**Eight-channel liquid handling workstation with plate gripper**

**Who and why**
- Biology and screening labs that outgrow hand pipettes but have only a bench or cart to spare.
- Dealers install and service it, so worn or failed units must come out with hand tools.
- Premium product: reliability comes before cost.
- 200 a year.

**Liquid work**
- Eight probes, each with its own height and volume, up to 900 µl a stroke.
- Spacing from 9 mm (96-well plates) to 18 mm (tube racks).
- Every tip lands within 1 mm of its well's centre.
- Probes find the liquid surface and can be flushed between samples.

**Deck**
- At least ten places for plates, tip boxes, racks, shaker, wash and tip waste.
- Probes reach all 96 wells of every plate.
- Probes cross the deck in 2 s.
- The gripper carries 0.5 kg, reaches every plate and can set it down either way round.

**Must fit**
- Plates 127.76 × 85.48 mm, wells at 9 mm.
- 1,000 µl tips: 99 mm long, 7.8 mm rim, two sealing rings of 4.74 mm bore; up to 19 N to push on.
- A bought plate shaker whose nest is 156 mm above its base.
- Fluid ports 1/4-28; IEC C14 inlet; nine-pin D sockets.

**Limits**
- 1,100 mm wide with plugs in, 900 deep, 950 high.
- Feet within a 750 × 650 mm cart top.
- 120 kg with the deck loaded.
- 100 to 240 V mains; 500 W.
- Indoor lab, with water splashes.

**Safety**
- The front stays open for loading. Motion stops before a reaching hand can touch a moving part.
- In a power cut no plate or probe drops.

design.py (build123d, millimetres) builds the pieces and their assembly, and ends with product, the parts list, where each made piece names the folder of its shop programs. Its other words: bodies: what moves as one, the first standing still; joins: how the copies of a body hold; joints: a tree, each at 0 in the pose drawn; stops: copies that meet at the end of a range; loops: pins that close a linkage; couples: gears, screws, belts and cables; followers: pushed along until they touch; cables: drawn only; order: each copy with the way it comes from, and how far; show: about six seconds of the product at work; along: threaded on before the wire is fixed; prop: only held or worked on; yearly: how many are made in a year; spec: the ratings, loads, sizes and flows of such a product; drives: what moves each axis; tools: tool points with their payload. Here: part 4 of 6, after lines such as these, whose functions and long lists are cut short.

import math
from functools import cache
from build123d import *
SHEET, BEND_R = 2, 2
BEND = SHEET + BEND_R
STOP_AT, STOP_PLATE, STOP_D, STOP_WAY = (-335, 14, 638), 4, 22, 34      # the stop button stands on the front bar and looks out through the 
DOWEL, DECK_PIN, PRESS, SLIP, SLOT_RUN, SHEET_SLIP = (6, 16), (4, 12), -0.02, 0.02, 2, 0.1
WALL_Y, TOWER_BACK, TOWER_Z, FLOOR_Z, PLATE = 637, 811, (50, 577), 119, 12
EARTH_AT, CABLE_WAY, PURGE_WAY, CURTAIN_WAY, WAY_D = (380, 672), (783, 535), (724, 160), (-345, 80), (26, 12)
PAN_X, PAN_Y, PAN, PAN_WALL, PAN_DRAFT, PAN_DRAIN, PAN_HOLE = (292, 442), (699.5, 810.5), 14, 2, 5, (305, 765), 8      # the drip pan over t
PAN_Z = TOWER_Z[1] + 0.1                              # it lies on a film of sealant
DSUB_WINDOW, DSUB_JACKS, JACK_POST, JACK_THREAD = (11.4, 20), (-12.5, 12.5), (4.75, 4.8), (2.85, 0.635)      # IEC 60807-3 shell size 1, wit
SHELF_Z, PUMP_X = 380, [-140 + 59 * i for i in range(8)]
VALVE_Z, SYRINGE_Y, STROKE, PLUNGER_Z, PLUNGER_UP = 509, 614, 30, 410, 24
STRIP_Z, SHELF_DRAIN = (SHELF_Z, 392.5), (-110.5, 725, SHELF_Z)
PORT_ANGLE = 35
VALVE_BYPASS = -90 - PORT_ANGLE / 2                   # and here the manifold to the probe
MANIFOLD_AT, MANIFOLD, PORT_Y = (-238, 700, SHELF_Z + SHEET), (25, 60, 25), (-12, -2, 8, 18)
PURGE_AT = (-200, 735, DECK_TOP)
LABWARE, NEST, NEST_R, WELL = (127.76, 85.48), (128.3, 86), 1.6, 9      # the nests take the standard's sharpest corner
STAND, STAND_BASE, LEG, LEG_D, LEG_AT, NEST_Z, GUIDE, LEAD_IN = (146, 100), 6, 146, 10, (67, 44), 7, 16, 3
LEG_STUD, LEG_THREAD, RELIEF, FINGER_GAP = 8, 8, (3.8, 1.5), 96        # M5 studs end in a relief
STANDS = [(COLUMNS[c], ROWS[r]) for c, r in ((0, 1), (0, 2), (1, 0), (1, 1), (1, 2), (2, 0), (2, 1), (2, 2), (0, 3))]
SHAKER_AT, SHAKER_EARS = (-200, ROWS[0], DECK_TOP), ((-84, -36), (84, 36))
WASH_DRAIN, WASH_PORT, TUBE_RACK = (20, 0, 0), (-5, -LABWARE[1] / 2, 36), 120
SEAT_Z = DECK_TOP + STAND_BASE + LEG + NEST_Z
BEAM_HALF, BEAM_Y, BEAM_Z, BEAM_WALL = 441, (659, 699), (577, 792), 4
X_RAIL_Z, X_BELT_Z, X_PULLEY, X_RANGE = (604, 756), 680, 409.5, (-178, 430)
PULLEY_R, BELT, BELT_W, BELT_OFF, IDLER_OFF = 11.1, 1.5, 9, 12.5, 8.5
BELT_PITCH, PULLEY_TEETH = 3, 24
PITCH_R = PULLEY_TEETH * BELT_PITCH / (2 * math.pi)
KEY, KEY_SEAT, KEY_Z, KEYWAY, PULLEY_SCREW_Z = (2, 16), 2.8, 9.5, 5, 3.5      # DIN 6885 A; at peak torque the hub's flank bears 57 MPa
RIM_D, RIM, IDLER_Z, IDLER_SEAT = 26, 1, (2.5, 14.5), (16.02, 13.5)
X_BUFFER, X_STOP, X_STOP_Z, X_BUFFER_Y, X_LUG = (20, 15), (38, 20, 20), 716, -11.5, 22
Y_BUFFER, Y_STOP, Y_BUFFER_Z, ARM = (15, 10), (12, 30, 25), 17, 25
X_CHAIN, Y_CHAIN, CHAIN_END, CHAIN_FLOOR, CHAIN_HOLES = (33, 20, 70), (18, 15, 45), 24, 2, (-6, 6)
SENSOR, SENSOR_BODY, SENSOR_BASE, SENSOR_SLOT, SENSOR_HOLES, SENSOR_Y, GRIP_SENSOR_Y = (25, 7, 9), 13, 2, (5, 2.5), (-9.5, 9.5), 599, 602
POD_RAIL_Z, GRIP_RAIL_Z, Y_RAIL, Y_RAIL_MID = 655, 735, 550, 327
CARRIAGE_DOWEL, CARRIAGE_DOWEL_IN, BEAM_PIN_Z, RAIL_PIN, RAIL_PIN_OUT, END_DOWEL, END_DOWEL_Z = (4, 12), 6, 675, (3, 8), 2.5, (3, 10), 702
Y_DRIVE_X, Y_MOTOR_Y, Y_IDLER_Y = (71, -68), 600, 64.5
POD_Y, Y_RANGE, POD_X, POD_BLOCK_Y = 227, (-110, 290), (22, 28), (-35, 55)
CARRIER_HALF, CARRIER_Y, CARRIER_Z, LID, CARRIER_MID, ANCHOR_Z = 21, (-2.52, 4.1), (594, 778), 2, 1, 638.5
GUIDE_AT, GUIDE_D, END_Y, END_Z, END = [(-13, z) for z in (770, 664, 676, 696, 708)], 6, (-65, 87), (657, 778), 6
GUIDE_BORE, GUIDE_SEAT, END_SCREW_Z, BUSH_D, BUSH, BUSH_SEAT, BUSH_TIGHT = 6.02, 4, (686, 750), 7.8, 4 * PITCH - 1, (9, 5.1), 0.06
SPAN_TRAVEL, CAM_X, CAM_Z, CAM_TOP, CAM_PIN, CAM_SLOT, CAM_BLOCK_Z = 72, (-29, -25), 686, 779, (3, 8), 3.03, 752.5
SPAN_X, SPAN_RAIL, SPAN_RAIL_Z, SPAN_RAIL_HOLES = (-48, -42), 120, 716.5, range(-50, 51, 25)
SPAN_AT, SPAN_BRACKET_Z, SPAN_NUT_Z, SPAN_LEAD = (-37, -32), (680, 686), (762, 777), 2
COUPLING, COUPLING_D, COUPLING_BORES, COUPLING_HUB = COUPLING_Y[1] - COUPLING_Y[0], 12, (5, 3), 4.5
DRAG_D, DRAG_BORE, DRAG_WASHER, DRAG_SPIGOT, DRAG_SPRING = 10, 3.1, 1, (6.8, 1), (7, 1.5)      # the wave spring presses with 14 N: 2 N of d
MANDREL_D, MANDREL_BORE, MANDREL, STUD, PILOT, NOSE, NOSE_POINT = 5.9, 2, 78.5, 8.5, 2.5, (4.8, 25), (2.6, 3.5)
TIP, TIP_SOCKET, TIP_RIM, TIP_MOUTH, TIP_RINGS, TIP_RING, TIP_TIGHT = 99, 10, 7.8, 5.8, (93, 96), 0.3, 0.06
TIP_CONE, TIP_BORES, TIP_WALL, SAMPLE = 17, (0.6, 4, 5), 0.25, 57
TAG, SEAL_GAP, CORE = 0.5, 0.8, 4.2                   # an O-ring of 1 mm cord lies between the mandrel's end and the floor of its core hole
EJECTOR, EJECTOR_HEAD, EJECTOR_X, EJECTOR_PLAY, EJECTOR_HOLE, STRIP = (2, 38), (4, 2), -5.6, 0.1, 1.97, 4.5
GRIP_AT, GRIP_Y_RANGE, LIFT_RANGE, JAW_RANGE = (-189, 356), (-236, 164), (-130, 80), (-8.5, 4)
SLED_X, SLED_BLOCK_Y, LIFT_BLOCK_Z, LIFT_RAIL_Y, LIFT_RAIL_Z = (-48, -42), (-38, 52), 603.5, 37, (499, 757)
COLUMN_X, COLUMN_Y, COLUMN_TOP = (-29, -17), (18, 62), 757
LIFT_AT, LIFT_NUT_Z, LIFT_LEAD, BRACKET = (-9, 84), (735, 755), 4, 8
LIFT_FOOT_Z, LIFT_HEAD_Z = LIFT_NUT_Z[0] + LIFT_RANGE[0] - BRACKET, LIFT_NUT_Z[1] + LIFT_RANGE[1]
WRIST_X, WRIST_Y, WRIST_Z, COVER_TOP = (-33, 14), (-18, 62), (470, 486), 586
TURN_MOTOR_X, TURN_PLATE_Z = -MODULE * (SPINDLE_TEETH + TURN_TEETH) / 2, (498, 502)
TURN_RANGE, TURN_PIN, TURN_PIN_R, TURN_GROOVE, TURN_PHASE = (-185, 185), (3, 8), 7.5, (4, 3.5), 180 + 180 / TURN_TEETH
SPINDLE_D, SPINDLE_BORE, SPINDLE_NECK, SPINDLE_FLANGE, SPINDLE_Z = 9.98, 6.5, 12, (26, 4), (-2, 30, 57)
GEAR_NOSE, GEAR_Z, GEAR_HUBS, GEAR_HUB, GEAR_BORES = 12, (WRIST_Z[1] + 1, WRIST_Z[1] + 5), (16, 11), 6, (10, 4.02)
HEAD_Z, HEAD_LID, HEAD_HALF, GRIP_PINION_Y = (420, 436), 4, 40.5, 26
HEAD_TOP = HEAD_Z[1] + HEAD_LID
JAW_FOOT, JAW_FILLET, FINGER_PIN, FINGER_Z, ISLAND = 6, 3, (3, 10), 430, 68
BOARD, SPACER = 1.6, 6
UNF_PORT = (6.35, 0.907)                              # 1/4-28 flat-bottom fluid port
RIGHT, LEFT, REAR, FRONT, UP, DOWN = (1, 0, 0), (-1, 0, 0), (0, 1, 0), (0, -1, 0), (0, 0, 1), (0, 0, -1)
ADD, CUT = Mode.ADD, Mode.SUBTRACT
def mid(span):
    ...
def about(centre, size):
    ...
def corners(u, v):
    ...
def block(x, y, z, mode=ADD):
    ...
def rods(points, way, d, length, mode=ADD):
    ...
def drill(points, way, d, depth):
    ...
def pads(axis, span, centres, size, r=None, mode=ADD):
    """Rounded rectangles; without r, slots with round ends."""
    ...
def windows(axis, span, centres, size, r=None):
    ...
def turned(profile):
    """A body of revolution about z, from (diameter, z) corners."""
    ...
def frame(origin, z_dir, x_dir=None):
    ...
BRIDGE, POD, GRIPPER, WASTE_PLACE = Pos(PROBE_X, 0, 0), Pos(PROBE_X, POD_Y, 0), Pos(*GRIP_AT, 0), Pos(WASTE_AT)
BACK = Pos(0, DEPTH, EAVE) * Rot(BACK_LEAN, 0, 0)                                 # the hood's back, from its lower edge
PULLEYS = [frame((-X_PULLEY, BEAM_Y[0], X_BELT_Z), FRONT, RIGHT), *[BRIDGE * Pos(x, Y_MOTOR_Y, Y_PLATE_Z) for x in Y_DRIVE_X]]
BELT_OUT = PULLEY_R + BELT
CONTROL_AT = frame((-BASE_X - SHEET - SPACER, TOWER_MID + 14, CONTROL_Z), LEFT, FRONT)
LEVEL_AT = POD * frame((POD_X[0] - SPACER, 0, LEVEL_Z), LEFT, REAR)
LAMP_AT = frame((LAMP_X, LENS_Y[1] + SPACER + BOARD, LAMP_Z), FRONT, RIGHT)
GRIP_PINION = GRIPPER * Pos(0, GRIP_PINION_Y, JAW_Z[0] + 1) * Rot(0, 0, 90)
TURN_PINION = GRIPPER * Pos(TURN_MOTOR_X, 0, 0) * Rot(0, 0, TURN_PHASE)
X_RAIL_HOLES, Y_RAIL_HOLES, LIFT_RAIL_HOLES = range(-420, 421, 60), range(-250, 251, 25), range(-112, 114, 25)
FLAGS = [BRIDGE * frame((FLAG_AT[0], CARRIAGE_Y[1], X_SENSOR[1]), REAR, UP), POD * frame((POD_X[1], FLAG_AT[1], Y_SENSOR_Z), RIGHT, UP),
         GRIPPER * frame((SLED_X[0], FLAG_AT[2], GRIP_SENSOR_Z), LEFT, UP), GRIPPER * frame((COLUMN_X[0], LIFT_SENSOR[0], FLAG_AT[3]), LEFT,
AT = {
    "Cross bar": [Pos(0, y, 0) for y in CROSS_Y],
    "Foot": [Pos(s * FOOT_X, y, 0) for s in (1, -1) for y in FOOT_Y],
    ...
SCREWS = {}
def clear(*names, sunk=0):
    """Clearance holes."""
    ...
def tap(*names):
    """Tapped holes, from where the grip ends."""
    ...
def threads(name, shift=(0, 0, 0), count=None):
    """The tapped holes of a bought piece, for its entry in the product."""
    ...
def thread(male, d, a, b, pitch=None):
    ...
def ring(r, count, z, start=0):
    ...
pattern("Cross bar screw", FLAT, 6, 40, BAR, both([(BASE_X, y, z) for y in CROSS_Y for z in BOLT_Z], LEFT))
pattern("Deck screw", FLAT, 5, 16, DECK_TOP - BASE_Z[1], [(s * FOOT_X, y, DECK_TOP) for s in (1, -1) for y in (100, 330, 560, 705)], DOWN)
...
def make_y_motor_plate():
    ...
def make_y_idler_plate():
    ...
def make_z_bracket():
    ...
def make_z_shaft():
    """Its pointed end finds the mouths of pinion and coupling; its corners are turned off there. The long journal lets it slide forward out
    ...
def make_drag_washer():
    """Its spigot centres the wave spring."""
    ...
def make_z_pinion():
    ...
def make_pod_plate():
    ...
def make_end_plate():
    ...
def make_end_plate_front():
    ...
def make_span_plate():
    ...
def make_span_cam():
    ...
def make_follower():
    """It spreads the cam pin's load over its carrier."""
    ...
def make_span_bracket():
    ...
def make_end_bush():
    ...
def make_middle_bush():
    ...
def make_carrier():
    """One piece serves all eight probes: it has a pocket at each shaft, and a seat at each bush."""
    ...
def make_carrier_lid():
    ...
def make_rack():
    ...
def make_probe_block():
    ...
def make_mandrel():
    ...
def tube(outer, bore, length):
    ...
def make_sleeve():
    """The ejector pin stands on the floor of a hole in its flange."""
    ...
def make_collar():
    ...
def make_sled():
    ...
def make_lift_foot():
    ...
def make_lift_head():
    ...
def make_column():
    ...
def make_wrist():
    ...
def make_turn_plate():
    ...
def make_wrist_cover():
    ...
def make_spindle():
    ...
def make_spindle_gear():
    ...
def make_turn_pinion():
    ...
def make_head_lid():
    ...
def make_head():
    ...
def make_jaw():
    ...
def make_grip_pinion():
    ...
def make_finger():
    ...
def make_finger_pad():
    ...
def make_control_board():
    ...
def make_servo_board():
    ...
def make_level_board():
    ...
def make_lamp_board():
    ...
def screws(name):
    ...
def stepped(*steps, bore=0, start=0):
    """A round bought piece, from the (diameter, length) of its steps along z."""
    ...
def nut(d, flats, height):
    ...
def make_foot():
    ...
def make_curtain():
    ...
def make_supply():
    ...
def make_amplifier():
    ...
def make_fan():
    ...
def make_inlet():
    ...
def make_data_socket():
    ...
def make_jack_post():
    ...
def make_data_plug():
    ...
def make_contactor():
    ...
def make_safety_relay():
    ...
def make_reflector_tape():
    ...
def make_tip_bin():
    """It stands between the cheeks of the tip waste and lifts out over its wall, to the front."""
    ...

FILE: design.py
@cache
def chain_end(chain):
    width, height, _ = chain
    with BuildPart() as p:
        block(about(0, CHAIN_END), about(0, width), (0, height))
        block(about(0, CHAIN_END), about(0, width - 4), (CHAIN_FLOOR, height), CUT)
        drill([(x, 0, 0) for x in CHAIN_HOLES], UP, 3.4, CHAIN_FLOOR)
    return p.part


@cache
def make_cable_clamp():
    with BuildPart() as p:
        block(about(0, 8), (-14, 0), (0, 1))
        rods([(-4, 0, 5)], RIGHT, 9.9, 8)
        drill([(-4, 0, 5)], RIGHT, 8.2, 8)
        clear("Cable clamp screw")
    return p.part


@cache
def make_earth_lug():
    with BuildPart() as p:
        rods([(0, 0, 0)], UP, 9, 1)
        block(about(0, 4), (0, 8), (0, 1))
        rods([(0, 7, 2)], REAR, 4, 8)
        drill([(0, 0, 0)], UP, 4.3, 1)
    return p.part


@cache
def make_sense_tag():
    with BuildPart() as p:
        block((-4, 4), about(0, 8), (0, TAG))
        block((4, 14), about(0, 4), (0, TAG))
        windows("z", (0, TAG), [(-4, 0)], (12.3, 4.3))
    return p.part


@cache
def make_mandrel_seal():
    with BuildPart() as p:
        Torus(1.5, 0.5)
    return p.part


def grommet(hole):
    return stepped((hole + 3, 1.5), (hole, SHEET), (hole + 3, 1.5), bore=hole - 4, start=-1.5)


@cache
def make_cable_clip():
    with BuildPart() as p:
        block(about(0, 14), (-16, 2), (0, 2))
        rods([(-5, 0, 6)], RIGHT, 10, 10)
        drill([(-5, 0, 6)], RIGHT, 5, 10)
    return p.part


@cache
def make_pump():
    """Its plunger arm runs in the slot of the nose."""
    face, low = WALL_Y - 10, PLUNGER_Z + PLUNGER_UP - STROKE - 5
    with BuildPart() as p:
        block(about(0, 44), (WALL_Y + BEND, 749), (SHELF_Z + SHEET, 522))
        block(about(0, 44), (face, WALL_Y + BEND), (394, 488))
        rods([(0, face, VALVE_Z)], REAR, 22, 14)
        block(about(0, 12.2), (face, face + 16), (low, low + STROKE + 10), CUT)
        tap("Pump screw")
    return p.part


@cache
def make_pump_arm():
    with BuildPart() as p:
        block(about(0, 12), (SYRINGE_Y + 3, WALL_Y + 5.9), about(PLUNGER_Z, 10))
        drill([(0, SYRINGE_Y + 3, PLUNGER_Z)], REAR, 3, 8)
    return p.part


VALVE_PORTS = [(s * math.sin(math.radians(PORT_ANGLE)), 0, math.cos(math.radians(PORT_ANGLE))) for s in (-1, 1)]


@cache
def make_valve():
    centre = (0, SYRINGE_Y, VALVE_Z)
    with BuildPart() as p:
        rods([(0, SYRINGE_Y - 9, VALVE_Z)], REAR, 30, WALL_Y - 1 - SYRINGE_Y)
        for way in VALVE_PORTS:
            rods([centre], way, 8, 23)
        rods([(x, SYRINGE_Y - 10, VALVE_Z + z) for x, z in corners(7.5, 7.5)], REAR, 4.5, 1)
        block(about(0, 14), about(SYRINGE_Y, 30), (VALVE_Z - 16, VALVE_Z - 14), CUT)
        drill([(0, SYRINGE_Y - 9, VALVE_Z)], REAR, 10, 20)
        drill([(0, SYRINGE_Y, VALVE_Z - 14)], UP, UNF_PORT[0], 6)
        for way in VALVE_PORTS + [DOWN]:
            drill([centre], way, 1.5, 23)
    return p.part


@cache
def make_valve_plug():
    with BuildPart() as p:
        rods([(0, SYRINGE_Y - 9, VALVE_Z)], REAR, 9.96, 20)
        for way in (VALVE_PORTS[1], DOWN):
            drill([Vector(0, SYRINGE_Y, VALVE_Z) - Vector(way) * 0.5], way, 1.4, 6)
        # The bypass groove spans the two upper ports; it lies between the legs of the main passage.
        start = math.radians(-VALVE_BYPASS - PORT_ANGLE - 7)
        with BuildSketch(Plane((0, SYRINGE_Y, VALVE_Z), x_dir=(math.sin(start), 0, math.cos(start)), z_dir=(math.cos(start), 0, -math.sin(start)))):
            with Locations((4.5, 0)):
                Rectangle(1.6, 1.4)
        revolve(axis=Axis((0, SYRINGE_Y, VALVE_Z), REAR), revolution_arc=2 * (PORT_ANGLE + 7), mode=CUT)
    return p.part


@cache
def make_syringe_barrel():
    top = VALVE_Z - 14
    with BuildPart() as p:
        for d, z, length in ((9, top - 54, 47), (11, top - 7, 7), (UNF_PORT[0], top, 5)):
            rods([(0, SYRINGE_Y, z)], UP, d, length)
        drill([(0, SYRINGE_Y, top - 54)], UP, 6.5, 50)
        drill([(0, SYRINGE_Y, top - 4)], UP, 1.5, 9)
    return p.part


@cache
def make_plunger():
    seal = VALVE_Z - 18 - PLUNGER_UP - 6
    with BuildPart() as p:
        block(about(0, 8), about(SYRINGE_Y, 6), about(PLUNGER_Z, 9))
        rods([(0, SYRINGE_Y, PLUNGER_Z)], UP, 3, seal - PLUNGER_Z)
        rods([(0, SYRINGE_Y, seal)], UP, 6.48, 6)
        drill([(0, SYRINGE_Y - 3, PLUNGER_Z)], REAR, 3.2, 6)
    return p.part


def make_purge_pump():
    with BuildPart() as p:
        pads("z", (0, 2), [(0, 28)], (168, 24), 3)
        pads("z", (0, 42), [(0, 0)], (136, 84), 6)
        rods([(x, y, 42) for x, y in corners(60, 34)], UP, 7, 2.5)
        rods([(x, 42, 24) for x in (-20, 20)], REAR, 8, 10)
        drill([(x, 28, 0) for x in (-76, 76)], UP, 4.5, 2)
    return p.part


def make_shelf_drain():
    with BuildPart() as p:
        rods([(0, 0, 0)], UP, 5, 3.5)
        rods([(0, 0, 0)], DOWN, 8, 18)
        rods([(0, 0, -14)], LEFT, 7, 14)
        drill([(0, 0, 3.5)], DOWN, 2.5, 18.5)
        drill([(0, 0, -14)], LEFT, 2.5, 14)
    return p.part


def make_shaker():
    with BuildPart() as p:
        pads("z", (0, 112), [(0, 0)], (150, 100), 7)
        pads("z", (0, STAND_BASE), SHAKER_EARS, (24, 22), 4)
        drill([(x, y, 0) for x, y in SHAKER_EARS], UP, 5.5, STAND_BASE)
        rods([(-76, y, 82) for y in (-38, 38)], RIGHT, 8, 2)
        rods([(-76, 18, 75)], RIGHT, 4, 2)
        drill([(-75, -3, z) for z in (12, 23)], RIGHT, 8, 5)
        pads("z", (112, 130), [(0, 0)], (130, 80), 7)
        pads("z", (130, 161), [(0, 0)], (148, 98), 7)
        windows("z", (156, 161), [(0, 0)], NEST, NEST_R)
        chamfer([e for e in p.edges().group_by(Axis.Z)[-1] if abs(e.center().X) < NEST[0] / 2 + 1 and abs(e.center().Y) < NEST[1] / 2 + 1], LEAD_IN)
        block(about(0, FINGER_GAP), about(0, 100), (150, 161), CUT)
        block((-60, 66), (-52, -49), (144, 150))      # the plate clamp's bar and the post of its latch
        block((55, 63), (-53, -49), (150, 178))
    return p.part


def make_shaker_plug():
    with BuildPart() as p:
        block((-87, -75), (-14, 20), (30, 64))
        rods([(-87, 3, z) for z in (40, 55)], LEFT, 11, 14)
    return p.part


def make_shaker_collar():
    with BuildPart() as p:
        pads("z", (112, 127), [(0, 0)], (151, 101), 7)
        windows("z", (112, 127), [(0, 0)], (129.94, 79.94), 7)
    return p.part


WELLS = [(WELL * (i - 5.5), WELL * (j - 3.5)) for i in range(12) for j in range(8)]


@cache
def make_microplate():
    with BuildPart() as p:
        pads("z", (0, 2.4), [(0, 0)], LABWARE, 3.2)
        pads("z", (2.4, 14.35), [(0, 0)], (124, 82), 2)
        drill([(x, y, 14.35) for x, y in WELLS], DOWN, 6.9, 10.7)
    return p.part


@cache
def labware(height):
    """A box or block on the microplate's footprint, with a seat for its tray."""
    with BuildPart() as p:
        pads("z", (0, 10), [(0, 0)], LABWARE, 3.2)
        pads("z", (10, height), [(0, 0)], (122, 82), 3)
        for y in range(-30, 31, 12):
            block((-62, 62), about(y, 3), (10, height - 3))
        windows("z", (2, height - 2), [(0, 0)], (114, 76), 3)
        windows("z", (height - 2, height), [(0, 0)], (118.4, 78.4), 2)
    return p.part


def make_tip_tray():
    with BuildPart() as p:
        pads("z", (-2, 0), [(0, 0)], (118, 78), 2)
        rods([(x, y, 0) for x, y in WELLS], UP, 6.4, 7)
    return p.part


def make_tube_rack():
    with BuildPart() as p:
        for z in ((0, 4), (62, 64), (TUBE_RACK - 10, TUBE_RACK)):
            pads("z", z, [(0, 0)], LABWARE, 3.2)
        rods([(x, y, 0) for x, y in corners(59.5, 38.5)], UP, 7, TUBE_RACK)
        drill([(x - STANDS[1][0], y - STANDS[1][1], 4) for x, y, _ in positions("Tube")], UP, 23.6, 120)
    return p.part


@cache
def make_tube():
    with BuildPart() as p:
        turned([(0, 0), (8, 0), (23, 10), (23, 110), (21, 110), (21, 11), (7, 2), (0, 2)])
    return p.part


@cache
def rail(length, width, height, holes, head, grip):
    with BuildPart() as p:
        block(about(0, length), about(0, width), (0, height))
        for s in (1, -1):
            block(about(0, length), about(s * width / 2, 2), about(height - 3, 2), CUT)
        drill([(x, 0, 0) for x in holes], UP, head * 0.6, height)
        drill([(x, 0, grip) for x in holes], UP, head, height)
    return p.part


@cache
def runner(length, width, z, rail_width, rail_height, pitch, d, depth):
    """A ball block, in its rail's frame."""
    with BuildPart() as p:
        block(about(0, length), about(0, width), z)
        block(about(0, length), about(0, rail_width + 0.06), (0, rail_height + 0.03), CUT)
        for s in (1, -1):
            block(about(0, length), about(s * rail_width / 2, 1.94), about(rail_height - 3, 1.94))
        drill([(x, y, z[1]) for x, y in corners(pitch / 2, pitch / 2)], DOWN, d, depth)
    return p.part


@cache
def make_pulley():
    tread = 2 * PULLEY_R
    with BuildPart() as p:
        turned([(8, 0.5), (18, 0.5), (18, 6.5), (RIM_D, 6.5), (RIM_D, 7.5), (tread, 7.5), (tread, 17.5), (RIM_D, 17.5), (RIM_D, 18.5), (8, 18.5)])
        drill(ring(PULLEY_R, PULLEY_TEETH, 7.5), UP, 1.8, 10)
        block((0, KEYWAY), about(0, KEY[0]), (0, 19), CUT)
        for way in (LEFT, FRONT):
            drill([Vector(0, 0, PULLEY_SCREW_Z) - Vector(way) * 9], way, 3, 9)
    return p.part


@cache
def belt(centres):
    with BuildPart() as p:
        pads("z", about(0, BELT_W), [(0, 0)], (centres + 2 * BELT_OUT, 2 * BELT_OUT))
        windows("z", about(0, BELT_W), [(0, 0)], (centres + 2 * PULLEY_R, 2 * PULLEY_R))
    return p.part


@cache
def motor(d, length, face, shaft, pilot, holes, screw_d):
    """A gearmotor with its encoder; the shaft leaves along +z from the face."""
    with BuildPart() as p:
        turned([(0, face - length), (0.8 * d, face - length), (0.8 * d, face - 0.86 * length), (d, face - 0.86 * length), (d, face),
                (pilot, face), (pilot, face + 1.5), (0, face + 1.5)])
        drill([(0, 0, face - 8)], UP, shaft + 0.04, 10)
        drill(holes, DOWN, screw_d, 2 * screw_d)
    return p.part


@cache
def motor_shaft(d, z):
    with BuildPart() as p:
        rods([(0, 0, z[0])], UP, d, z[1] - z[0])
        block((d / 2 - min(0.5, d / 10), d), about(0, d), (z[0] + 10.5, z[1]), CUT)
    return p.part


@cache
def keyed_shaft(start):
    with BuildPart() as p:
        rods([(0, 0, start)], UP, 8, 18.5 - start)
        windows("x", (KEY_SEAT, 4), [(0, KEY_Z)], KEY)
    return p.part


@cache
def make_pulley_key():
    with BuildPart() as p:
        pads("z", (0, KEY[0]), [(0, 0)], KEY[::-1])
    return p.part


@cache
def make_coupling():
    with BuildPart() as p:
        rods([(0, 0, 0)], UP, COUPLING_D, COUPLING)
        drill([(0, 0, 0)], UP, COUPLING_BORES[0], COUPLING - COUPLING_HUB)
        drill([(0, 0, 0)], UP, COUPLING_BORES[1], COUPLING)
        for k, z in enumerate((5.2, 6.4, 7.6, 8.8)):
            with Locations(Rot(0, 0, 90 * k)):
                block((-3.5, COUPLING_D), about(0, COUPLING_D + 2), about(z, 0.4), CUT)
        drill([(-COUPLING_D / 2, 0, q.Z) for q, _ in SCREWS["Coupling screw"][4]], RIGHT, 2.5, COUPLING_D / 2)
    return p.part


X_MOTOR_HOLES, Y_MOTOR_HOLES = tuple(ring(17.5, 4, -BEAM_WALL, 45)), tuple(ring(13, 4, -6, 45))
Z_MOTOR_HOLES, SPAN_MOTOR_HOLES, TURN_MOTOR_HOLES = ((0, -5, 0), (0, 5, 0)), ((-5.2, 0, 0), (5.2, 0, 0)), ((-8, 0, 0), (8, 0, 0))


def make_span_nut():
    with BuildPart() as p:
        block((SPAN_X[1] + 1, CAM_X[0]), about(SPAN_AT[1], 16), SPAN_NUT_Z)
        drill([(*SPAN_AT, SPAN_NUT_Z[0])], UP, 4.06, SPAN_NUT_Z[1] - SPAN_NUT_Z[0])
        tap("Span nut screw")
    return p.part


def make_lift_motor():
    with BuildPart() as p:
        pads("z", (LIFT_FOOT_Z - 48, LIFT_FOOT_Z), [LIFT_AT], (28, 28), 3)
        drill([(*LIFT_AT, LIFT_FOOT_Z)], DOWN, 6.04, 20)
        tap("Lift motor screw")
    return p.part


def make_lift_nut():
    with BuildPart() as p:
        block((COLUMN_X[1], COLUMN_X[1] + 16), (40, LIFT_AT[1] + 10), LIFT_NUT_Z)
        drill([(*LIFT_AT, LIFT_NUT_Z[0])], UP, 6.06, 20)
        clear("Lift nut screw")
    return p.part


def make_grip_motor():
    with BuildPart() as p:
        block(about(0, 12), (GRIP_PINION_Y - 7, GRIP_PINION_Y + 18), (HEAD_TOP, HEAD_TOP + 13))
        rods([(0, GRIP_PINION_Y + 18, HEAD_TOP + 7)], REAR, 11, 20)
        drill([(0, GRIP_PINION_Y, HEAD_TOP)], UP, 3.04, 8)
        tap("Grip motor screw")
    return p.part


@cache
def make_home_sensor():
    with BuildPart() as p:
        pads("z", (0, SENSOR_BASE), [(0, 0)], SENSOR[:2], 1)
        block(about(0, SENSOR_BODY), about(0, SENSOR[1]), (0, SENSOR[2]))
        block(about(0, SENSOR_SLOT[0]), about(0, SENSOR[1]), (SENSOR_SLOT[1], SENSOR[2]), CUT)
        clear("Sensor screw")
    return p.part


@cache
def make_tip():
    (outlet, waist, bore), socket, seal = TIP_BORES, TIP - TIP_SOCKET, NOSE[0] - TIP_TIGHT
    rings = [corner for z in TIP_RINGS for corner in ((bore, z - 0.4), (seal, z), (seal, z + TIP_RING), (bore, z + TIP_RING + 0.4))]
    inside = [(outlet, 0), (waist, TIP_CONE), (bore, socket), *rings, (bore, TIP - 1), (TIP_MOUTH, TIP)]
    with BuildPart() as p:
        turned([(outlet + 0.6, 0), (waist + 1, TIP_CONE), (bore + 1.2, socket - 2), (bore + 2 * TIP_WALL, socket), (bore + 2 * TIP_WALL, TIP - 1),
                (TIP_RIM, TIP - 1), (TIP_RIM, TIP), *inside[::-1]])
    return p.part


@cache
def make_sample():
    outlet, waist, bore = TIP_BORES
    level = waist + (bore - waist) * (SAMPLE - TIP_CONE) / (TIP - TIP_SOCKET - TIP_CONE)
    with BuildPart() as p:
        turned([(0, 0), (outlet, 0), (waist, TIP_CONE), (level, SAMPLE), (0, SAMPLE)])
    return p.part


def belt_length(centres):
    """In whole teeth. On the smooth idler the belt rides on its teeth's tips, 1.55 inside its pitch line."""
    return BELT_PITCH * round((2 * centres + math.pi * (PITCH_R + PULLEY_R + 1.55)) / BELT_PITCH)


def placed(name, piece):
    return [p * piece for p in AT[name]]


SPAN_DRIVE = POD * frame((*SPAN_AT, SPAN_BRACKET_Z[0]), UP, REAR)

TURN_DRIVE = frame((GRIP_AT[0] + TURN_MOTOR_X, GRIP_AT[1], TURN_PLATE_Z[1]), DOWN, RIGHT)
LEAD_WAY = GRIPPER * frame((0, SPINDLE_BORE / 2, HEAD_TOP + 20), REAR)
LIFT_TOP = GRIPPER * Pos(*LIFT_AT, LIFT_HEAD_Z + BRACKET - 4)
TRAYS = {"Tube block": (STANDS[0], 28), "Short tip box": (STANDS[5], 50), "Tall tip box": (STANDS[6], 108)}
on_stand = lambda name, lift=0: Pos(*TRAYS[name][0], SEAT_Z + lift * TRAYS[name][1])

WASH, WASH_PLACES = Pos(*STANDS[3], SEAT_Z), (frame(WASH_DRAIN, DOWN), frame(WASH_PORT, FRONT))

if __name__ == "__main__":
    CLINCH_NUT = stepped((5.4, 0.9), (7.9, 2), bore=4, start=-0.9)
    assembly = Compound(children=[
        Location() * make_side_bar_right(),  # Side bar right-1
        Location() * make_side_bar_left(),  # Side bar left-1
        *placed("Cross bar", make_cross_bar()),  # Cross bar
        *placed("Foot", make_foot()),  # Foot
        *placed("Foot nut", nut(10, 16, 5)),  # Foot nut
        Location() * make_deck(),  # Deck-1
        Location() * make_front_rail(),  # Front rail-1
        Location() * make_rail_cap_right(),  # Rail cap right-1
        Location() * make_rail_cap_left(),  # Rail cap left-1
        Location() * make_curtain(),  # Light curtain-1
        Location() * make_curtain_window(),  # Curtain window-1
        Location() * make_tray_left(),  # Tray left-1
        Location() * make_tray_right(),  # Tray right-1
        Location() * make_tower_right(),  # Tower right-1
        Location() * make_tower_left(),  # Tower left-1
        *placed("Tower cap", make_tower_cap()),  # Tower cap
        *placed("Tower floor", make_tower_floor()),  # Tower floor
        Pos(0, 0, PAN_Z) * make_drip_pan(),  # Drip pan-1
        Pos(*PAN_DRAIN, PAN_Z) * stepped((6, 12), (11, 1.5), (PAN_HOLE, PAN_WALL), (11, 1), bore=4, start=-13.5),  # Pan drain-1
        Location() * make_tower_cover_right(),  # Tower cover right-1
        Location() * make_tower_cover_left(),  # Tower cover left-1
        *placed("Arch", make_arch()),  # Arch
        *placed("Cover stud", stepped((4, 16))),  # Cover stud
        *placed("Cover nut", nut(4, 7, 3.2)),  # Cover nut
        Location() * make_mains_panel(),  # Mains panel-1
        Location() * make_data_panel(),  # Data panel-1
        *placed("Panel frame", make_panel_frame()),  # Panel frame
        Location() * make_inlet(),  # Mains inlet-1
        *placed("Data socket", make_data_socket()),  # Data socket
        AT["Data socket"][0] * make_data_plug(),  # Data plug-1
        *placed("Jack post", make_jack_post()),  # Jack post
        *placed("Jack screw", stepped((JACK_THREAD[0], 23.2), (6, 20), start=-23.2)),  # Jack screw
        *placed("Contactor", make_contactor()),  # Contactor
        Location() * make_safety_relay(),  # Safety relay-1
        *placed("Tower dowel", stepped(DOWEL)),  # Tower dowel
        *placed("Cap dowel", stepped(DOWEL)),  # Cap dowel
        *placed("Beam dowel", stepped(DOWEL)),  # Beam dowel
        *placed("Deck pin", stepped(DECK_PIN)),  # Deck pin
        *placed("Air union", stepped((10, 8), (13, 3), (9, 10), bore=4, start=-8)),  # Air union
        *placed("Union nut", nut(10, 16, 5)),  # Union nut
        *placed("Fan", make_fan()),  # Fan
        *placed("Large grommet", grommet(WAY_D[0])),  # Large grommet
        *placed("Small grommet", grommet(WAY_D[1])),  # Small grommet
        Pos(*EARTH_AT, FLOOR_Z + PLATE) * make_earth_lug(),  # Earth lug-1
        *placed("Earth stud", stepped((4, 10))),  # Earth stud
        *placed("Bonding lug", make_earth_lug()),  # Bonding lug
        *placed("Earth nut", nut(4, 7, 3.2)),  # Earth nut
        *placed("Tower nut", CLINCH_NUT),  # Tower nut
        *placed("Wall nut", CLINCH_NUT),  # Wall nut
        *placed("Panel nut", nut(3, 5.5, 2.4)),  # Panel nut
        *placed("Standoff", tube(4.2, 3, SPACER + SHEET)),  # Standoff
        Location() * make_supply(),  # Power supply-1
        Location() * make_amplifier(),  # X amplifier-1
        CONTROL_AT * make_control_board(),  # Control board-1
        *placed("Board spacer", tube(6, 3.2, SPACER)),  # Board spacer
        Location() * make_pump_wall(),  # Pump wall-1
        Location() * make_wall_strip(),  # Wall strip-1
        Pos(SHELF_DRAIN) * make_shelf_drain(),  # Shelf drain-1
        Location() * make_rear_panel(),  # Rear panel-1
        Location() * make_lower_rear_panel(),  # Lower rear panel-1
        *placed("Pump", make_pump()),  # Pump
        *placed("Pump arm", make_pump_arm()),  # Pump arm
        *placed("Valve", make_valve()),  # Valve
        *placed("Valve plug", make_valve_plug()),  # Valve plug
        *placed("Syringe barrel", make_syringe_barrel()),  # Syringe barrel
        *placed("Plunger", make_plunger()),  # Plunger
        *placed("Plunger screw", stepped((3, 12), (10, 5), start=-12)),  # Plunger screw
        Pos(MANIFOLD_AT) * make_manifold(),  # Manifold-1
        *placed("Fitting", stepped((UNF_PORT[0], 5), (8, 10), bore=1.6, start=-5)),  # Fitting
        Pos(PURGE_AT) * make_purge_pump(),  # Purge pump-1
        Location() * make_hood_arm_right(),  # Hood arm right-1
        Location() * make_hood_arm_left(),  # Hood arm left-1
        Location() * make_front_bar(),  # Front bar-1
        Location() * make_stop_bracket(),  # Stop bracket-1
        frame(STOP_AT, FRONT) * stepped((STOP_D, 45), (29, 3), (20, 10), (30, 17), start=-45),  # Stop button-1
        frame((STOP_AT[0], STOP_AT[1] + STOP_PLATE, STOP_AT[2]), REAR) * nut(STOP_D, 27, 5),  # Stop nut-1
        Location() * make_reflector(),  # Reflector-1
        Location() * make_reflector_tape(),  # Reflector tape-1
        Location() * make_hood_side_right(),  # Hood side right-1
        Location() * make_hood_side_left(),  # Hood side left-1
        *placed("Hood nut", CLINCH_NUT),  # Hood nut
        *placed("Cable clip", make_cable_clip()),  # Cable clip
        Location() * make_roof(),  # Roof-1
        Location() * make_roof_rib(),  # Roof rib-1
        BACK * make_hood_back(),  # Hood back-1
        Location() * make_header(),  # Header-1
        Location() * make_fascia(),  # Fascia-1
        *placed("Fascia cleat", make_fascia_cleat()),  # Fascia cleat
        Location() * make_fascia_inlay(),  # Fascia inlay-1
        Location() * make_lens(),  # Lens-1
        LAMP_AT * make_lamp_board(),  # Lamp board-1
        *placed("Upper shield", make_upper_shield()),  # Upper shield
        *placed("Wide shield", make_wide_shield()),  # Wide shield
        *placed("Narrow shield", make_narrow_shield()),  # Narrow shield
        *placed("Stand base", make_stand_base()),  # Stand base
        *placed("Stand leg", make_stand_leg()),  # Stand leg
        *placed("Stand top", make_stand_top()),  # Stand top
        *placed("Thumb screw", stepped((5, 12), (9, 5), (15, 8), start=-12)),  # Thumb screw
        WASH * make_wash_station(),  # Wash station-1
        WASH * WASH_PLACES[0] * stepped((UNF_PORT[0], 12), (9, 10), bore=4, start=-12),  # Drain fitting-1
        WASH * WASH_PLACES[1] * stepped((UNF_PORT[0], 5), (9, 2), start=-5),  # Port plug-1
        WASTE_PLACE * make_tip_waste(),  # Tip waste-1
        WASTE_PLACE * make_tip_bin(),  # Tip bin-1
        Pos(SHAKER_AT) * make_shaker(),  # Shaker-1
        Pos(SHAKER_AT) * make_shaker_plug(),  # Shaker plug-1
        Pos(SHAKER_AT) * make_shaker_collar(),  # Shaker collar-1
        *placed("Microplate", make_microplate()),  # Microplate
        on_stand("Tube block") * labware(TRAYS["Tube block"][1]),  # Tube block-1
        on_stand("Tube block", 1) * make_tip_tray(),  # Sample tubes-1
        on_stand("Short tip box") * labware(TRAYS["Short tip box"][1]),  # Short tip box-1
        on_stand("Short tip box", 1) * make_tip_tray(),  # Conductive tips-1
        on_stand("Tall tip box") * labware(TRAYS["Tall tip box"][1]),  # Tall tip box-1
        on_stand("Tall tip box", 1) * make_tip_tray(),  # Plain tips-1
        Pos(*STANDS[1], SEAT_Z) * make_tube_rack(),  # Tube rack-1
        *placed("Tube", make_tube()),  # Tube
        Location() * make_cross_beam(),  # Cross beam-1
        *placed("X rail", rail(880, 15, 12.5, X_RAIL_HOLES, 7.5, 7)),  # X rail
        *placed("X block", runner(57, 34, (4.5, 24), 15, 12.5, 26, 4, 6)),  # X block
        PULLEYS[0] * motor(42, 112, -BEAM_WALL, 8, 21.9, X_MOTOR_HOLES, 4),  # X motor-1
        PULLEYS[0] * keyed_shaft(-BEAM_WALL - 8),  # X motor shaft-1
        *placed("Pulley", make_pulley()),  # Pulley
        *placed("Pulley key", make_pulley_key()),  # Pulley key
        Location() * make_tension_slide(),  # Tension slide-1
        *placed("Idler", make_idler()),  # Idler
        *placed("Idler spacer", tube(8, 5.2, 3.5)),  # Idler spacer
        *placed("Idler inner ring", tube(8.5, 5, 5)),  # Idler inner ring
        *placed("Idler outer ring", tube(16, 8.6, 5)),  # Idler outer ring
        frame((0, BEAM_Y[0] - BELT_OFF, X_BELT_Z), FRONT, RIGHT) * belt(2 * X_PULLEY),  # X belt-1
        *placed("X stop", make_x_stop()),  # X stop
        *placed("X buffer", stepped((6, 8), X_BUFFER, start=-8)),  # X buffer
        *placed("Y stop", make_y_stop()),  # Y stop
        *placed("Buffer", stepped((4, 6), Y_BUFFER, start=-6)),  # Buffer
        Location() * make_chain_tray(),  # Chain tray-1
        BRIDGE * make_x_chain_arm(),  # X chain arm-1
        BRIDGE * make_chain_bar(),  # Chain bar-1
        POD * make_pod_chain_arm(),  # Pod chain arm-1
        GRIPPER * make_sled_chain_arm(),  # Sled chain arm-1
        *placed("X chain end", chain_end(X_CHAIN)),  # X chain end
        *placed("Y chain end", chain_end(Y_CHAIN)),  # Y chain end
        *placed("Cable clamp", make_cable_clamp()),  # Cable clamp
        *placed("Home sensor", make_home_sensor()),  # Home sensor
        FLAGS[0] * make_x_flag(),  # X flag-1
        *placed("Home flag", make_home_flag()),  # Home flag
        BRIDGE * make_carriage(),  # Carriage-1
        *placed("Carriage dowel", stepped(CARRIAGE_DOWEL)),  # Carriage dowel
        *placed("Rail pin", stepped(RAIL_PIN)),  # Rail pin
        BRIDGE * make_x_clamp(),  # X clamp-1
        BRIDGE * make_x_lug(),  # X lug-1
        *placed("Clamp plate", make_clamp_plate()),  # Clamp plate
        BRIDGE * make_right_beam(),  # Right beam-1
        BRIDGE * make_left_beam(),  # Left beam-1
        BRIDGE * make_front_plate(),  # Front plate-1
        *placed("Y rail", rail(Y_RAIL, 12, 8, Y_RAIL_HOLES, 6, 3.5)),  # Y rail
        *placed("Slide block", runner(45, 27, (3, 13), 12, 8, 20, 3, 3.5)),  # Slide block
        *placed("Y motor plate", make_y_motor_plate()),  # Y motor plate
        *placed("Y motor", motor(32, 105, -6, 8, 15.9, Y_MOTOR_HOLES, 3)),  # Y motor
        *placed("Y motor shaft", keyed_shaft(-14)),  # Y motor shaft
        *placed("Y idler plate", make_y_idler_plate()),  # Y idler plate
        *placed("Y belt", belt(Y_MOTOR_Y - Y_IDLER_Y)),  # Y belt
        *placed("Servo board", make_servo_board()),  # Servo board
        BRIDGE * make_z_bracket(),  # Z bracket-1
        *placed("Z motor", motor(14, 64, 0, 3, 4.4, Z_MOTOR_HOLES, 2)),  # Z motor
        *[p * Rot(0, 180, 0) * motor_shaft(3, (-8, 10)) for p in AT["Z motor shaft"]],  # Z motor shaft
        *placed("Coupling", make_coupling()),  # Coupling
        *placed("Drag washer", make_drag_washer()),  # Drag washer
        *placed("Drag spring", tube(DRAG_D, *DRAG_SPRING)),  # Drag spring
        *placed("Z shaft", make_z_shaft()),  # Z shaft
        *placed("Shaft inner ring", tube(4.3, 3, 3)),  # Shaft inner ring
        *placed("Shaft outer ring", tube(7, 4.4, 3)),  # Shaft outer ring
        POD * make_pod_plate(),  # Pod plate-1
        POD * make_pod_belt_arm(),  # Pod belt arm-1
        POD * Pos(0, END_Y[1], 0) * make_end_plate(),  # End plate-1
        POD * Pos(0, END_Y[0], 0) * make_end_plate_front(),  # End plate front-1
        *placed("End plate dowel", stepped(END_DOWEL)),  # End plate dowel
        POD * make_span_plate(),  # Span plate-1
        POD * frame((SPAN_X[1], CARRIER_MID, SPAN_RAIL_Z), RIGHT, UP) * rail(SPAN_RAIL, 12, 8, SPAN_RAIL_HOLES, 6, 3.5),  # Span rail-1
        POD * make_span_cam(),  # Span cam-1
        *placed("Guide shaft", stepped((GUIDE_D, END_Y[1] - END_Y[0] + 2 * GUIDE_SEAT))),  # Guide shaft
        *placed("End bush", make_end_bush()),  # End bush
        *placed("Middle bush", make_middle_bush()),  # Middle bush
        POD * frame((CARRIER_HALF, CARRIER_MID, ANCHOR_Z), RIGHT) * tube(6, 2.7, POD_X[0] - CARRIER_HALF),  # Anchor shim-1
        POD * make_span_bracket(),  # Span bracket-1
        SPAN_DRIVE * motor(14, 58, 0, 4, 4.9, SPAN_MOTOR_HOLES, 2),  # Span motor-1
        SPAN_DRIVE * stepped((4, 106), start=-8),  # Span screw-1
        POD * make_span_nut(),  # Span nut-1
        LEVEL_AT * make_level_board(),  # Level board-1
        *placed("Carrier", make_carrier()),  # Carrier
        *placed("Carrier lid", make_carrier_lid()),  # Carrier lid
        *placed("Z pinion", make_z_pinion()),  # Z pinion
        *placed("Follower", make_follower()),  # Follower
        *placed("Cam pin", stepped(CAM_PIN)),  # Cam pin
        *placed("Rack", make_rack()),  # Rack
        *placed("Stop pin", stepped((2, 6))),  # Stop pin
        *placed("Probe block", make_probe_block()),  # Probe block
        *placed("Probe fitting", stepped((5, 10), (7.5, 7), bore=1.6, start=-10)),  # Probe fitting
        *placed("Mandrel", make_mandrel()),  # Mandrel

        *placed("Mandrel seal", make_mandrel_seal()),  # Mandrel seal
        *placed("Sense tag", make_sense_tag()),  # Sense tag
        *placed("Sleeve", make_sleeve()),  # Sleeve
        *placed("Collar", make_collar()),  # Collar
        *placed("Ejector pin", stepped((EJECTOR[0], EJECTOR[1] - EJECTOR_HEAD[1]), EJECTOR_HEAD)),  # Ejector pin
        *placed("Tip", make_tip()),  # Tip
        *placed("Sample", make_sample()),  # Sample
        GRIPPER * make_sled(),  # Sled-1
        GRIPPER * make_sled_belt_arm(),  # Sled belt arm-1
        GRIPPER * make_sled_lug(),  # Sled lug-1
        GRIPPER * make_lift_foot(),  # Lift foot-1
        GRIPPER * make_lift_head(),  # Lift head-1
        GRIPPER * make_lift_motor(),  # Lift motor-1
        GRIPPER * Pos(*LIFT_AT, 0) * stepped((6, LIFT_HEAD_Z + 24 - LIFT_FOOT_Z), (3.98, 4), start=LIFT_FOOT_Z - 20),  # Lift screw-1
        GRIPPER * make_lift_nut(),  # Lift nut-1
        LIFT_TOP * tube(5.6, 4, 4),  # Lift inner ring-1
        LIFT_TOP * tube(9, 5.7, 4),  # Lift outer ring-1
        GRIPPER * make_column(),  # Column-1
        GRIPPER * frame((COLUMN_X[0], LIFT_RAIL_Y, mid(LIFT_RAIL_Z)), LEFT, UP) * rail(LIFT_RAIL_Z[1] - LIFT_RAIL_Z[0], 12, 8, LIFT_RAIL_HOLES, 6, 3.5),  # Lift rail-1
        GRIPPER * make_wrist(),  # Wrist-1
        GRIPPER * make_wrist_cover(),  # Wrist cover-1
        *placed("Spindle inner ring", tube(12.9, 10, 5)),  # Spindle inner ring
        *placed("Spindle outer ring", tube(19, 13, 5)),  # Spindle outer ring
        GRIPPER * Pos(0, 0, HEAD_TOP) * make_spindle(),  # Spindle-1
        LEAD_WAY * tube(4.56, 3.2, 4.5),  # Lead sleeve-1
        GRIPPER * make_spindle_gear(),  # Spindle gear-1
        TURN_PINION * make_turn_pinion(),  # Turn pinion-1
        TURN_PINION * Pos(TURN_PIN_R, 0, GEAR_Z[1] - TURN_PIN[1]) * stepped(TURN_PIN),  # Turn pin-1
        *placed("Turn spacer", tube(5, 3.2, TURN_PLATE_Z[0] - WRIST_Z[1])),  # Turn spacer
        GRIPPER * make_turn_plate(),  # Turn plate-1
        TURN_DRIVE * motor(22, 72, 0, 4, 7.9, TURN_MOTOR_HOLES, 2),  # Turn motor-1
        TURN_PINION * frame((0, 0, TURN_PLATE_Z[1]), DOWN, RIGHT) * motor_shaft(4, (-8, 15)),  # Turn motor shaft-1
        GRIPPER * make_head_lid(),  # Head lid-1
        GRIPPER * make_head(),  # Head-1
        GRIPPER * make_grip_motor(),  # Grip motor-1
        GRIP_PINION * frame((0, 0, 15), DOWN, RIGHT) * motor_shaft(3, (-8, 15)),  # Grip motor shaft-1
        GRIP_PINION * make_grip_pinion(),  # Grip pinion-1
        *placed("Jaw", make_jaw()),  # Jaw
        *placed("Jaw pin", stepped((2, 8))),  # Jaw pin
        *placed("Finger", make_finger()),  # Finger
        *placed("Finger pin", tube(FINGER_PIN[0], 1.8, FINGER_PIN[1])),  # Finger pin
        *placed("Finger pad", make_finger_pad()),  # Finger pad
        *screws("Cross bar screw"),  # Cross bar screw
        *screws("Deck screw"),  # Deck screw
        *screws("Front rail screw"),  # Front rail screw
        *screws("Rail cap screw"),  # Rail cap screw
        *screws("Curtain screw"),  # Curtain screw
        *screws("Tray screw"),  # Tray screw
        *screws("Purge pump screw"),  # Purge pump screw
        *screws("Tower bolt"),  # Tower bolt
        *screws("Tower plate screw"),  # Tower plate screw
        *screws("Arch screw"),  # Arch screw
        *screws("Cover screw"),  # Cover screw
        *screws("Panel screw"),  # Panel screw
        *screws("Earth screw"),  # Earth screw
        *screws("Frame screw"),  # Frame screw
        *screws("Contactor screw"),  # Contactor screw
        *screws("Safety relay screw"),  # Safety relay screw
        *screws("Inlet screw"),  # Inlet screw
        *screws("Fan screw"),  # Fan screw
        *screws("Supply screw"),  # Supply screw
        *screws("Amplifier screw"),  # Amplifier screw
        *screws("Control screw"),  # Control screw
        *screws("Wall screw"),  # Wall screw
        *screws("Wall face screw"),  # Wall face screw
        *screws("Pump screw"),  # Pump screw
        *screws("Manifold screw"),  # Manifold screw
        *screws("Rear panel screw"),  # Rear panel screw
        *screws("Lower panel screw"),  # Lower panel screw
        *screws("Arm bolt"),  # Arm bolt
        *screws("Front bar screw"),  # Front bar screw
        *screws("Stop bracket screw"),  # Stop bracket screw
        *screws("Side screw"),  # Side screw
        *screws("Roof screw"),  # Roof screw
        *screws("Back screw"),  # Back screw
        *screws("Header screw"),  # Header screw
        *screws("Rib screw"),  # Rib screw
        *screws("Brow screw"),  # Brow screw
        *screws("Fascia screw"),  # Fascia screw
        *screws("Lamp screw"),  # Lamp screw
        *screws("Hanger screw"),  # Hanger screw
        *screws("Lap screw"),  # Lap screw
        *screws("Sill screw"),  # Sill screw
        *screws("Leg screw"),  # Leg screw
        *screws("Waste screw"),  # Waste screw
        *screws("Beam bolt"),  # Beam bolt
        *screws("X rail screw"),  # X rail screw
        *screws("X motor screw"),  # X motor screw
        *screws("Tension screw"),  # Tension screw
        *screws("Idler screw"),  # Idler screw
        *screws("Pulley screw"),  # Pulley screw
        *screws("Clamp screw"),  # Clamp screw
        *screws("Sensor screw"),  # Sensor screw
        *screws("Flag screw"),  # Flag screw
        *screws("X stop screw"),  # X stop screw
        *screws("Chain tray screw"),  # Chain tray screw
        *screws("X chain screw"),  # X chain screw
        *screws("Y chain screw"),  # Y chain screw
        *screws("Cable clamp screw"),  # Cable clamp screw
        *screws("Bar rear screw"),  # Bar rear screw
        *screws("Bar front screw"),  # Bar front screw
        *screws("X arm screw"),  # X arm screw
        *screws("Y stop screw"),  # Y stop screw
        *screws("X block screw"),  # X block screw
        *screws("X clamp screw"),  # X clamp screw
        *screws("X lug screw"),  # X lug screw
        *screws("Beam screw"),  # Beam screw
        *screws("Front plate screw"),  # Front plate screw
        *screws("Y rail screw"),  # Y rail screw
        *screws("Y plate screw"),  # Y plate screw
        *screws("Y motor screw"),  # Y motor screw
        *screws("Y idler screw"),  # Y idler screw
        *screws("Servo screw"),  # Servo screw
        *screws("Z bracket screw"),  # Z bracket screw
        *screws("Z motor screw"),  # Z motor screw
        *screws("Coupling screw"),  # Coupling screw
        *screws("Pod block screw"),  # Pod block screw
        *screws("End plate screw"),  # End plate screw
        *screws("Anchor screw"),  # Anchor screw
        *screws("Span bracket screw"),  # Span bracket screw
        *screws("Span motor screw"),  # Span motor screw
        *screws("Span nut screw"),  # Span nut screw
        *screws("Span plate screw"),  # Span plate screw
        *screws("Span rail screw"),  # Span rail screw
        *screws("Cam screw"),  # Cam screw
        *screws("Follower screw"),  # Follower screw
        *screws("Pod chain screw"),  # Pod chain screw
        *screws("Sled chain screw"),  # Sled chain screw
        *screws("Lid screw"),  # Lid screw
        *screws("Block screw"),  # Block screw
        *screws("Pod arm screw"),  # Pod arm screw
        *screws("Level screw"),  # Level screw
        *screws("Sled block screw"),  # Sled block screw
        *screws("Lift block screw"),  # Lift block screw
        *screws("Sled arm screw"),  # Sled arm screw
        *screws("Lift foot screw"),  # Lift foot screw
        *screws("Lift head screw"),  # Lift head screw
        *screws("Lift motor screw"),  # Lift motor screw
        *screws("Lift nut screw"),  # Lift nut screw
        *screws("Lift rail screw"),  # Lift rail screw
        *screws("Column screw"),  # Column screw
        *screws("Turn plate screw"),  # Turn plate screw
        *screws("Turn motor screw"),  # Turn motor screw
        *screws("Spindle gear screw"),  # Spindle gear screw
        *screws("Turn pinion screw"),  # Turn pinion screw
        *screws("Grip pinion screw"),  # Grip pinion screw
        *screws("Wrist cover screw"),  # Wrist cover screw
        *screws("Flange screw"),  # Flange screw
        *screws("Head screw"),  # Head screw
        *screws("Grip motor screw"),  # Grip motor screw
        *screws("Finger screw"),  # Finger screw
    ])


# ---------------------------------------------------------------- the product
ALU, PROFILE, SHEET_ALU, STEEL, STAINLESS, BRASS, ACETAL = ("aluminium 6061-T6", "aluminium 6063-T6", "aluminium 5052-H32", "steel DC01",
                                                            "stainless steel 303", "brass C360", "acetal (POM)")
WARM_GREY, DARK_GREY, BLACK, BRIGHT = "#cdc6bd paint", "#626160 paint", "black anodised", "aluminium"
MADE = {
    (ALU, DARK_GREY): ["Side bar right", "Side bar left", "Rail cap right", "Rail cap left"],
    (ALU, WARM_GREY): ["Arch", "Hood arm right", "Hood arm left"],
    (ALU, BRIGHT): ["Cross bar", "Deck", "Tower cap", "Tower floor", "Front bar", "Carriage", "X clamp", "Clamp plate", "Right beam", "Left beam", "Front plate",
                    "Y motor plate", "Y idler plate", "Idler", "Z bracket", "Pod plate", "Pod belt arm", "End plate", "Span bracket", "Sled", "Sled belt arm",
                    "Lift foot", "Lift head", "Turn plate", "Head lid", "End plate front", "Span plate", "Roof rib", "X stop", "Y stop", "Sled lug", "X chain arm", "Chain bar",
                    "Pod chain arm", "Sled chain arm", "X lug"],
    (ALU, BLACK): ["Stand base", "Stand leg", "Stand top", "Column", "Wrist", "Head"],
    (PROFILE, DARK_GREY): ["Front rail"],
    (PROFILE, WARM_GREY): ["Cross beam"],
    (PROFILE, BRIGHT): ["Header", "Stop bracket"],
    (SHEET_ALU, WARM_GREY): ["Tower cover right", "Tower cover left", "Hood side right", "Hood side left", "Roof", "Hood back", "Rear panel", "Lower rear panel", "Wall strip"],
    (SHEET_ALU, DARK_GREY): ["Tray left", "Tray right"],
    (SHEET_ALU, BLACK): ["Wrist cover", "Tip waste", "Chain tray"],
    (STEEL, WARM_GREY): ["Tower right", "Tower left", "Pump wall", "Mains panel", "Data panel"],
    ("mild steel S235", "zinc steel"): ["Tension slide"],
    (STAINLESS, "stainless steel"): ["Z shaft", "Rack", "Spindle", "Collar", "Jaw", "Turn pinion"],
    ("stainless steel 304", "stainless steel"): ["Finger", "Follower", "X flag", "Home flag"],
    ("stainless steel 316", "stainless steel"): ["Mandrel"],
    (BRASS, "brass"): ["Z pinion", "Spindle gear", "Grip pinion", "End bush", "Middle bush"],
    (ACETAL, "#2b2b2b plastic"): ["Carrier", "Carrier lid", "Probe block", "Sleeve", "Span cam"],
    (ACETAL, "white plastic"): ["Manifold", "Wash station", "Drag washer"],
    ("ABS", WARM_GREY): ["Fascia"],
    ("ABS", "#b8b1a8 plastic"): ["Panel frame", "Fascia cleat"],
    ("ABS V0", "#2b2b2b plastic"): ["Drip pan"],
    ("ABS", "#77767a plastic"): ["Fascia inlay"],
    ("acrylic", "clear"): ["Upper shield", "Wide shield", "Narrow shield"],
    ("acrylic", "#101012 plastic"): ["Reflector"],
    ("acrylic", "#3a1018 plastic"): ["Curtain window"],
    ("acrylic", "#58d69a plastic"): ["Lens"],
    ("foam", "black rubber"): ["Finger pad"],         # closed-cell silicone sponge
    ("FR4", "green plastic"): ["Control board", "Servo board", "Level board", "Lamp board"],
}


def bought(name, finish, material, grams, threads=()):
    return {"bought": name, "finish": finish, "material": material, "grams": grams, "threads": list(threads)}


def stud(d, length, pitch=None):
    return [thread(True, d, (0, 0, 0), (0, 0, -length), pitch)]


def face_threads(points, d, depth):
    return [thread(False, d, p, Vector(p) - Vector(0, 0, depth)) for p in points]


PUMP = "syringe pump module 24 V 0.85 A with a logic supply of its own, 30 mm stroke, with stepper, lead screw, encoder, valve motor and three-port valve with bypass"
SYRINGE, SHAKER = "syringe 1000 microlitres, glass with PTFE seal, 1/4-28", "orbital plate shaker 24 V 20 W"
X_MOTOR, Y_MOTOR = "DC servo gearmotor 42 mm 24 V 100 W, 12:1, keyed shaft, with encoder", "DC servo gearmotor 32 mm 24 V 40 W, 14:1, keyed shaft, with encoder"
Z_MOTOR, TURN_MOTOR = "DC servo gearmotor 14 mm 24 V 10 W, 16:1, ball bearings for 20 N of thrust, with encoder", "DC servo gearmotor 22 mm 24 V 6 W, 64:1, with encoder"
SPAN_MOTOR = "DC servo gearmotor 14 mm 24 V 10 W, 4:1, with encoder, lead screw 4 x 2 and block nut"
LIFT_MOTOR = "lead screw servo motor 28 mm 24 V 20 W, with encoder and brake, screw 6 x 4 and block nut"
GRIP_MOTOR = "DC servo motor 12 mm 24 V 4 W with self-locking worm gearbox 250:1 and encoder"
SOOT, METAL = "#1c1c1c plastic", "stainless steel"
BOUGHT = {
    **{name: {"bought": f"{standard} M{d}x{length}", "finish": METAL} for name, (standard, d, length, *_) in SCREWS.items()},
    **{f"{place} {part} ring": {"bought": f"BEARING {size}"} for place, size in (("Idler", 625), ("Shaft", 683), ("Lift", 684), ("Spindle", 6800)) for part in ("inner", "outer")},
    "Foot nut": {"bought": "ISO4035 M10"}, "Union nut": {"bought": "ISO4035 M10"}, "Cover nut": {"bought": "ISO4032 M4"}, "Cover stud": {"bought": "STUD M4x16"}, "Hood nut": {"bought": "CLINCH M4"},
    "Tower nut": {"bought": "CLINCH M4"}, "Wall nut": {"bought": "CLINCH M4"}, "Panel nut": {"bought": "ISO4032 M3"}, "Standoff": {"bought": "STANDOFF M3x8"},
    "Earth stud": {"bought": "STUD M4x10"}, "Earth nut": {"bought": "ISO4032 M4"}, "Mandrel seal": {"bought": "ORING 2x1", "material": "rubber EPDM"},
    **{name: {"bought": f"ISO2338 {size}"} for size, names in (
        ("2x6", ["Stop pin"]), ("2x8", ["Jaw pin"]), ("3x8", ["Cam pin", "Rail pin", "Turn pin"]), ("3x10", ["End plate dowel"]), ("4x12", ["Deck pin", "Carriage dowel"]),
        ("6x16", ["Tower dowel", "Cap dowel", "Beam dowel"])) for name in names},
    "Finger pin": bought("slotted spring pin ISO 8752, 3 x 10", METAL, "stainless steel", 0.3),
    "Ejector pin": bought("ejector pin DIN 1530 A, 2 g6 x 38", METAL, "stainless steel", 1),
    "Pulley key": bought("parallel key DIN 6885 A, 2 x 2 x 16", METAL, "steel", 0.5),
    "Coupling": bought("slit coupling 12 x 14, bores 3 and 5, 0.4 N m, for 0.2 of offset", "aluminium", "aluminium", 3.5,
                       [thread(False, 2.5, (-COUPLING_D / 2, 0, q.Z), (-d / 2, 0, q.Z)) for (q, _), d in zip(SCREWS["Coupling screw"][4], COUPLING_BORES)]),
    "Pan drain": bought("push-in rubber hose nipple for an 8 hole", "black rubber", "rubber EPDM", 1),
    "Foot": bought("levelling foot M10 with rubber pad 36", "black rubber", "steel", 60, [thread(True, 10, (0, 0, 72), (0, 0, 14))]),
    "Light curtain": bought("retroreflective infrared light curtain bar 860 mm 24 V 4 W, two tested outputs", SOOT, "aluminium", 350, threads("Curtain screw")),
    "Stop button": bought("latching emergency stop button for a 22 hole, head 30, two positively opening contacts", "#c8141e plastic", "PA6", 60, stud(STOP_D, 12, 1)),
    "Stop nut": bought("ring nut for a 22 mm button", SOOT, "PA6", 4, [thread(False, STOP_D, (0, 0, 0), (0, 0, 5), 1)]),
    "Mains inlet": bought("IEC C14 inlet 250 V 6 A with filter, two fuses, switch and insulated terminals", SOOT, "PBT", 110),
    "Data socket": bought("D-sub socket, nine pins", METAL, "steel", 8),
    "Data plug": bought("D-sub plug, nine pins, with hood", SOOT, "PVC", 20),
    "Jack post": bought("D-sub screw lock 4-40 UNC with M3 stud", "nickel", "brass", 1,
                        stud(3, 5) + [thread(False, JACK_THREAD[0], (0, 0, JACK_POST[1]), (0, 0, JACK_POST[1] - 4), JACK_THREAD[1])]),
    "Jack screw": bought("D-sub thumb screw 4-40 UNC", SOOT, "steel", 3, [thread(True, JACK_THREAD[0], (0, 0, -18), (0, 0, -23.2), JACK_THREAD[1])]),
    "Contactor": bought("miniature contactor 24 V 20 A, two making and two breaking poles, coil 3 W with suppressor, force-guided mirror contact", "#8a8d90 plastic", "PA6", 200, threads("Contactor screw")),
    "Safety relay": bought("safety relay 24 V 2 W, two channels, contactor monitoring, outputs delayed 0.05 s", "#e8c21a plastic", "PA6", 190, threads("Safety relay screw")),
    "Reflector tape": bought("self-adhesive microprism retroreflective tape 30 wide, black, for infrared", "#101012 plastic", "PC", 12),
    "Tip bin": bought("autoclavable waste bin 2.1 litres", SOOT, "PP", 125),
    "X chain end": bought("end bracket with strain relief for an energy chain 33 x 20, R70", SOOT, "PA6", 8),
    "Y chain end": bought("end bracket with strain relief for an energy chain 18 x 15, R45", SOOT, "PA6", 3),
    "Cable clamp": bought("cable P-clamp 8", SOOT, "PA6", 1),
    "Air union": bought("bulkhead air union M10", "nickel", "brass", 12, stud(10, 8)),
    "Fan": bought("fan 60 x 25, 24 V 2 W", SOOT, "PBT", 55, threads("Fan screw")),
    "Power supply": bought("enclosed power supply 100 to 240 V, 24 V 500 W, at least 85% efficient, with covered terminals", "aluminium", "aluminium", 1300, threads("Supply screw")),
    "X amplifier": bought("PWM amplifier 24 V 12 A, CAN", "#2a4f8a paint", "aluminium", 250),
    "Board spacer": bought("spacer 6 x 3.2 x 6", "white plastic", "PA6", 0.2),
    "Idler spacer": bought("spacer 8 x 5.2 x 3.5", METAL, "steel", 1),
    "Turn spacer": bought("spacer 5 x 3.2 x 12", METAL, "steel", 1),
    "Anchor shim": bought("shim washer 6 x 2.7 x 1", METAL, "steel", 0.2),
    "Pump": bought(PUMP, "#1c1c1c paint", "aluminium", 720, threads("Pump screw")),
    "Pump arm": bought(PUMP, "#303030 paint", "aluminium", 20, [thread(False, 3, (0, SYRINGE_Y + 3, PLUNGER_Z), (0, SYRINGE_Y + 11, PLUNGER_Z))]),
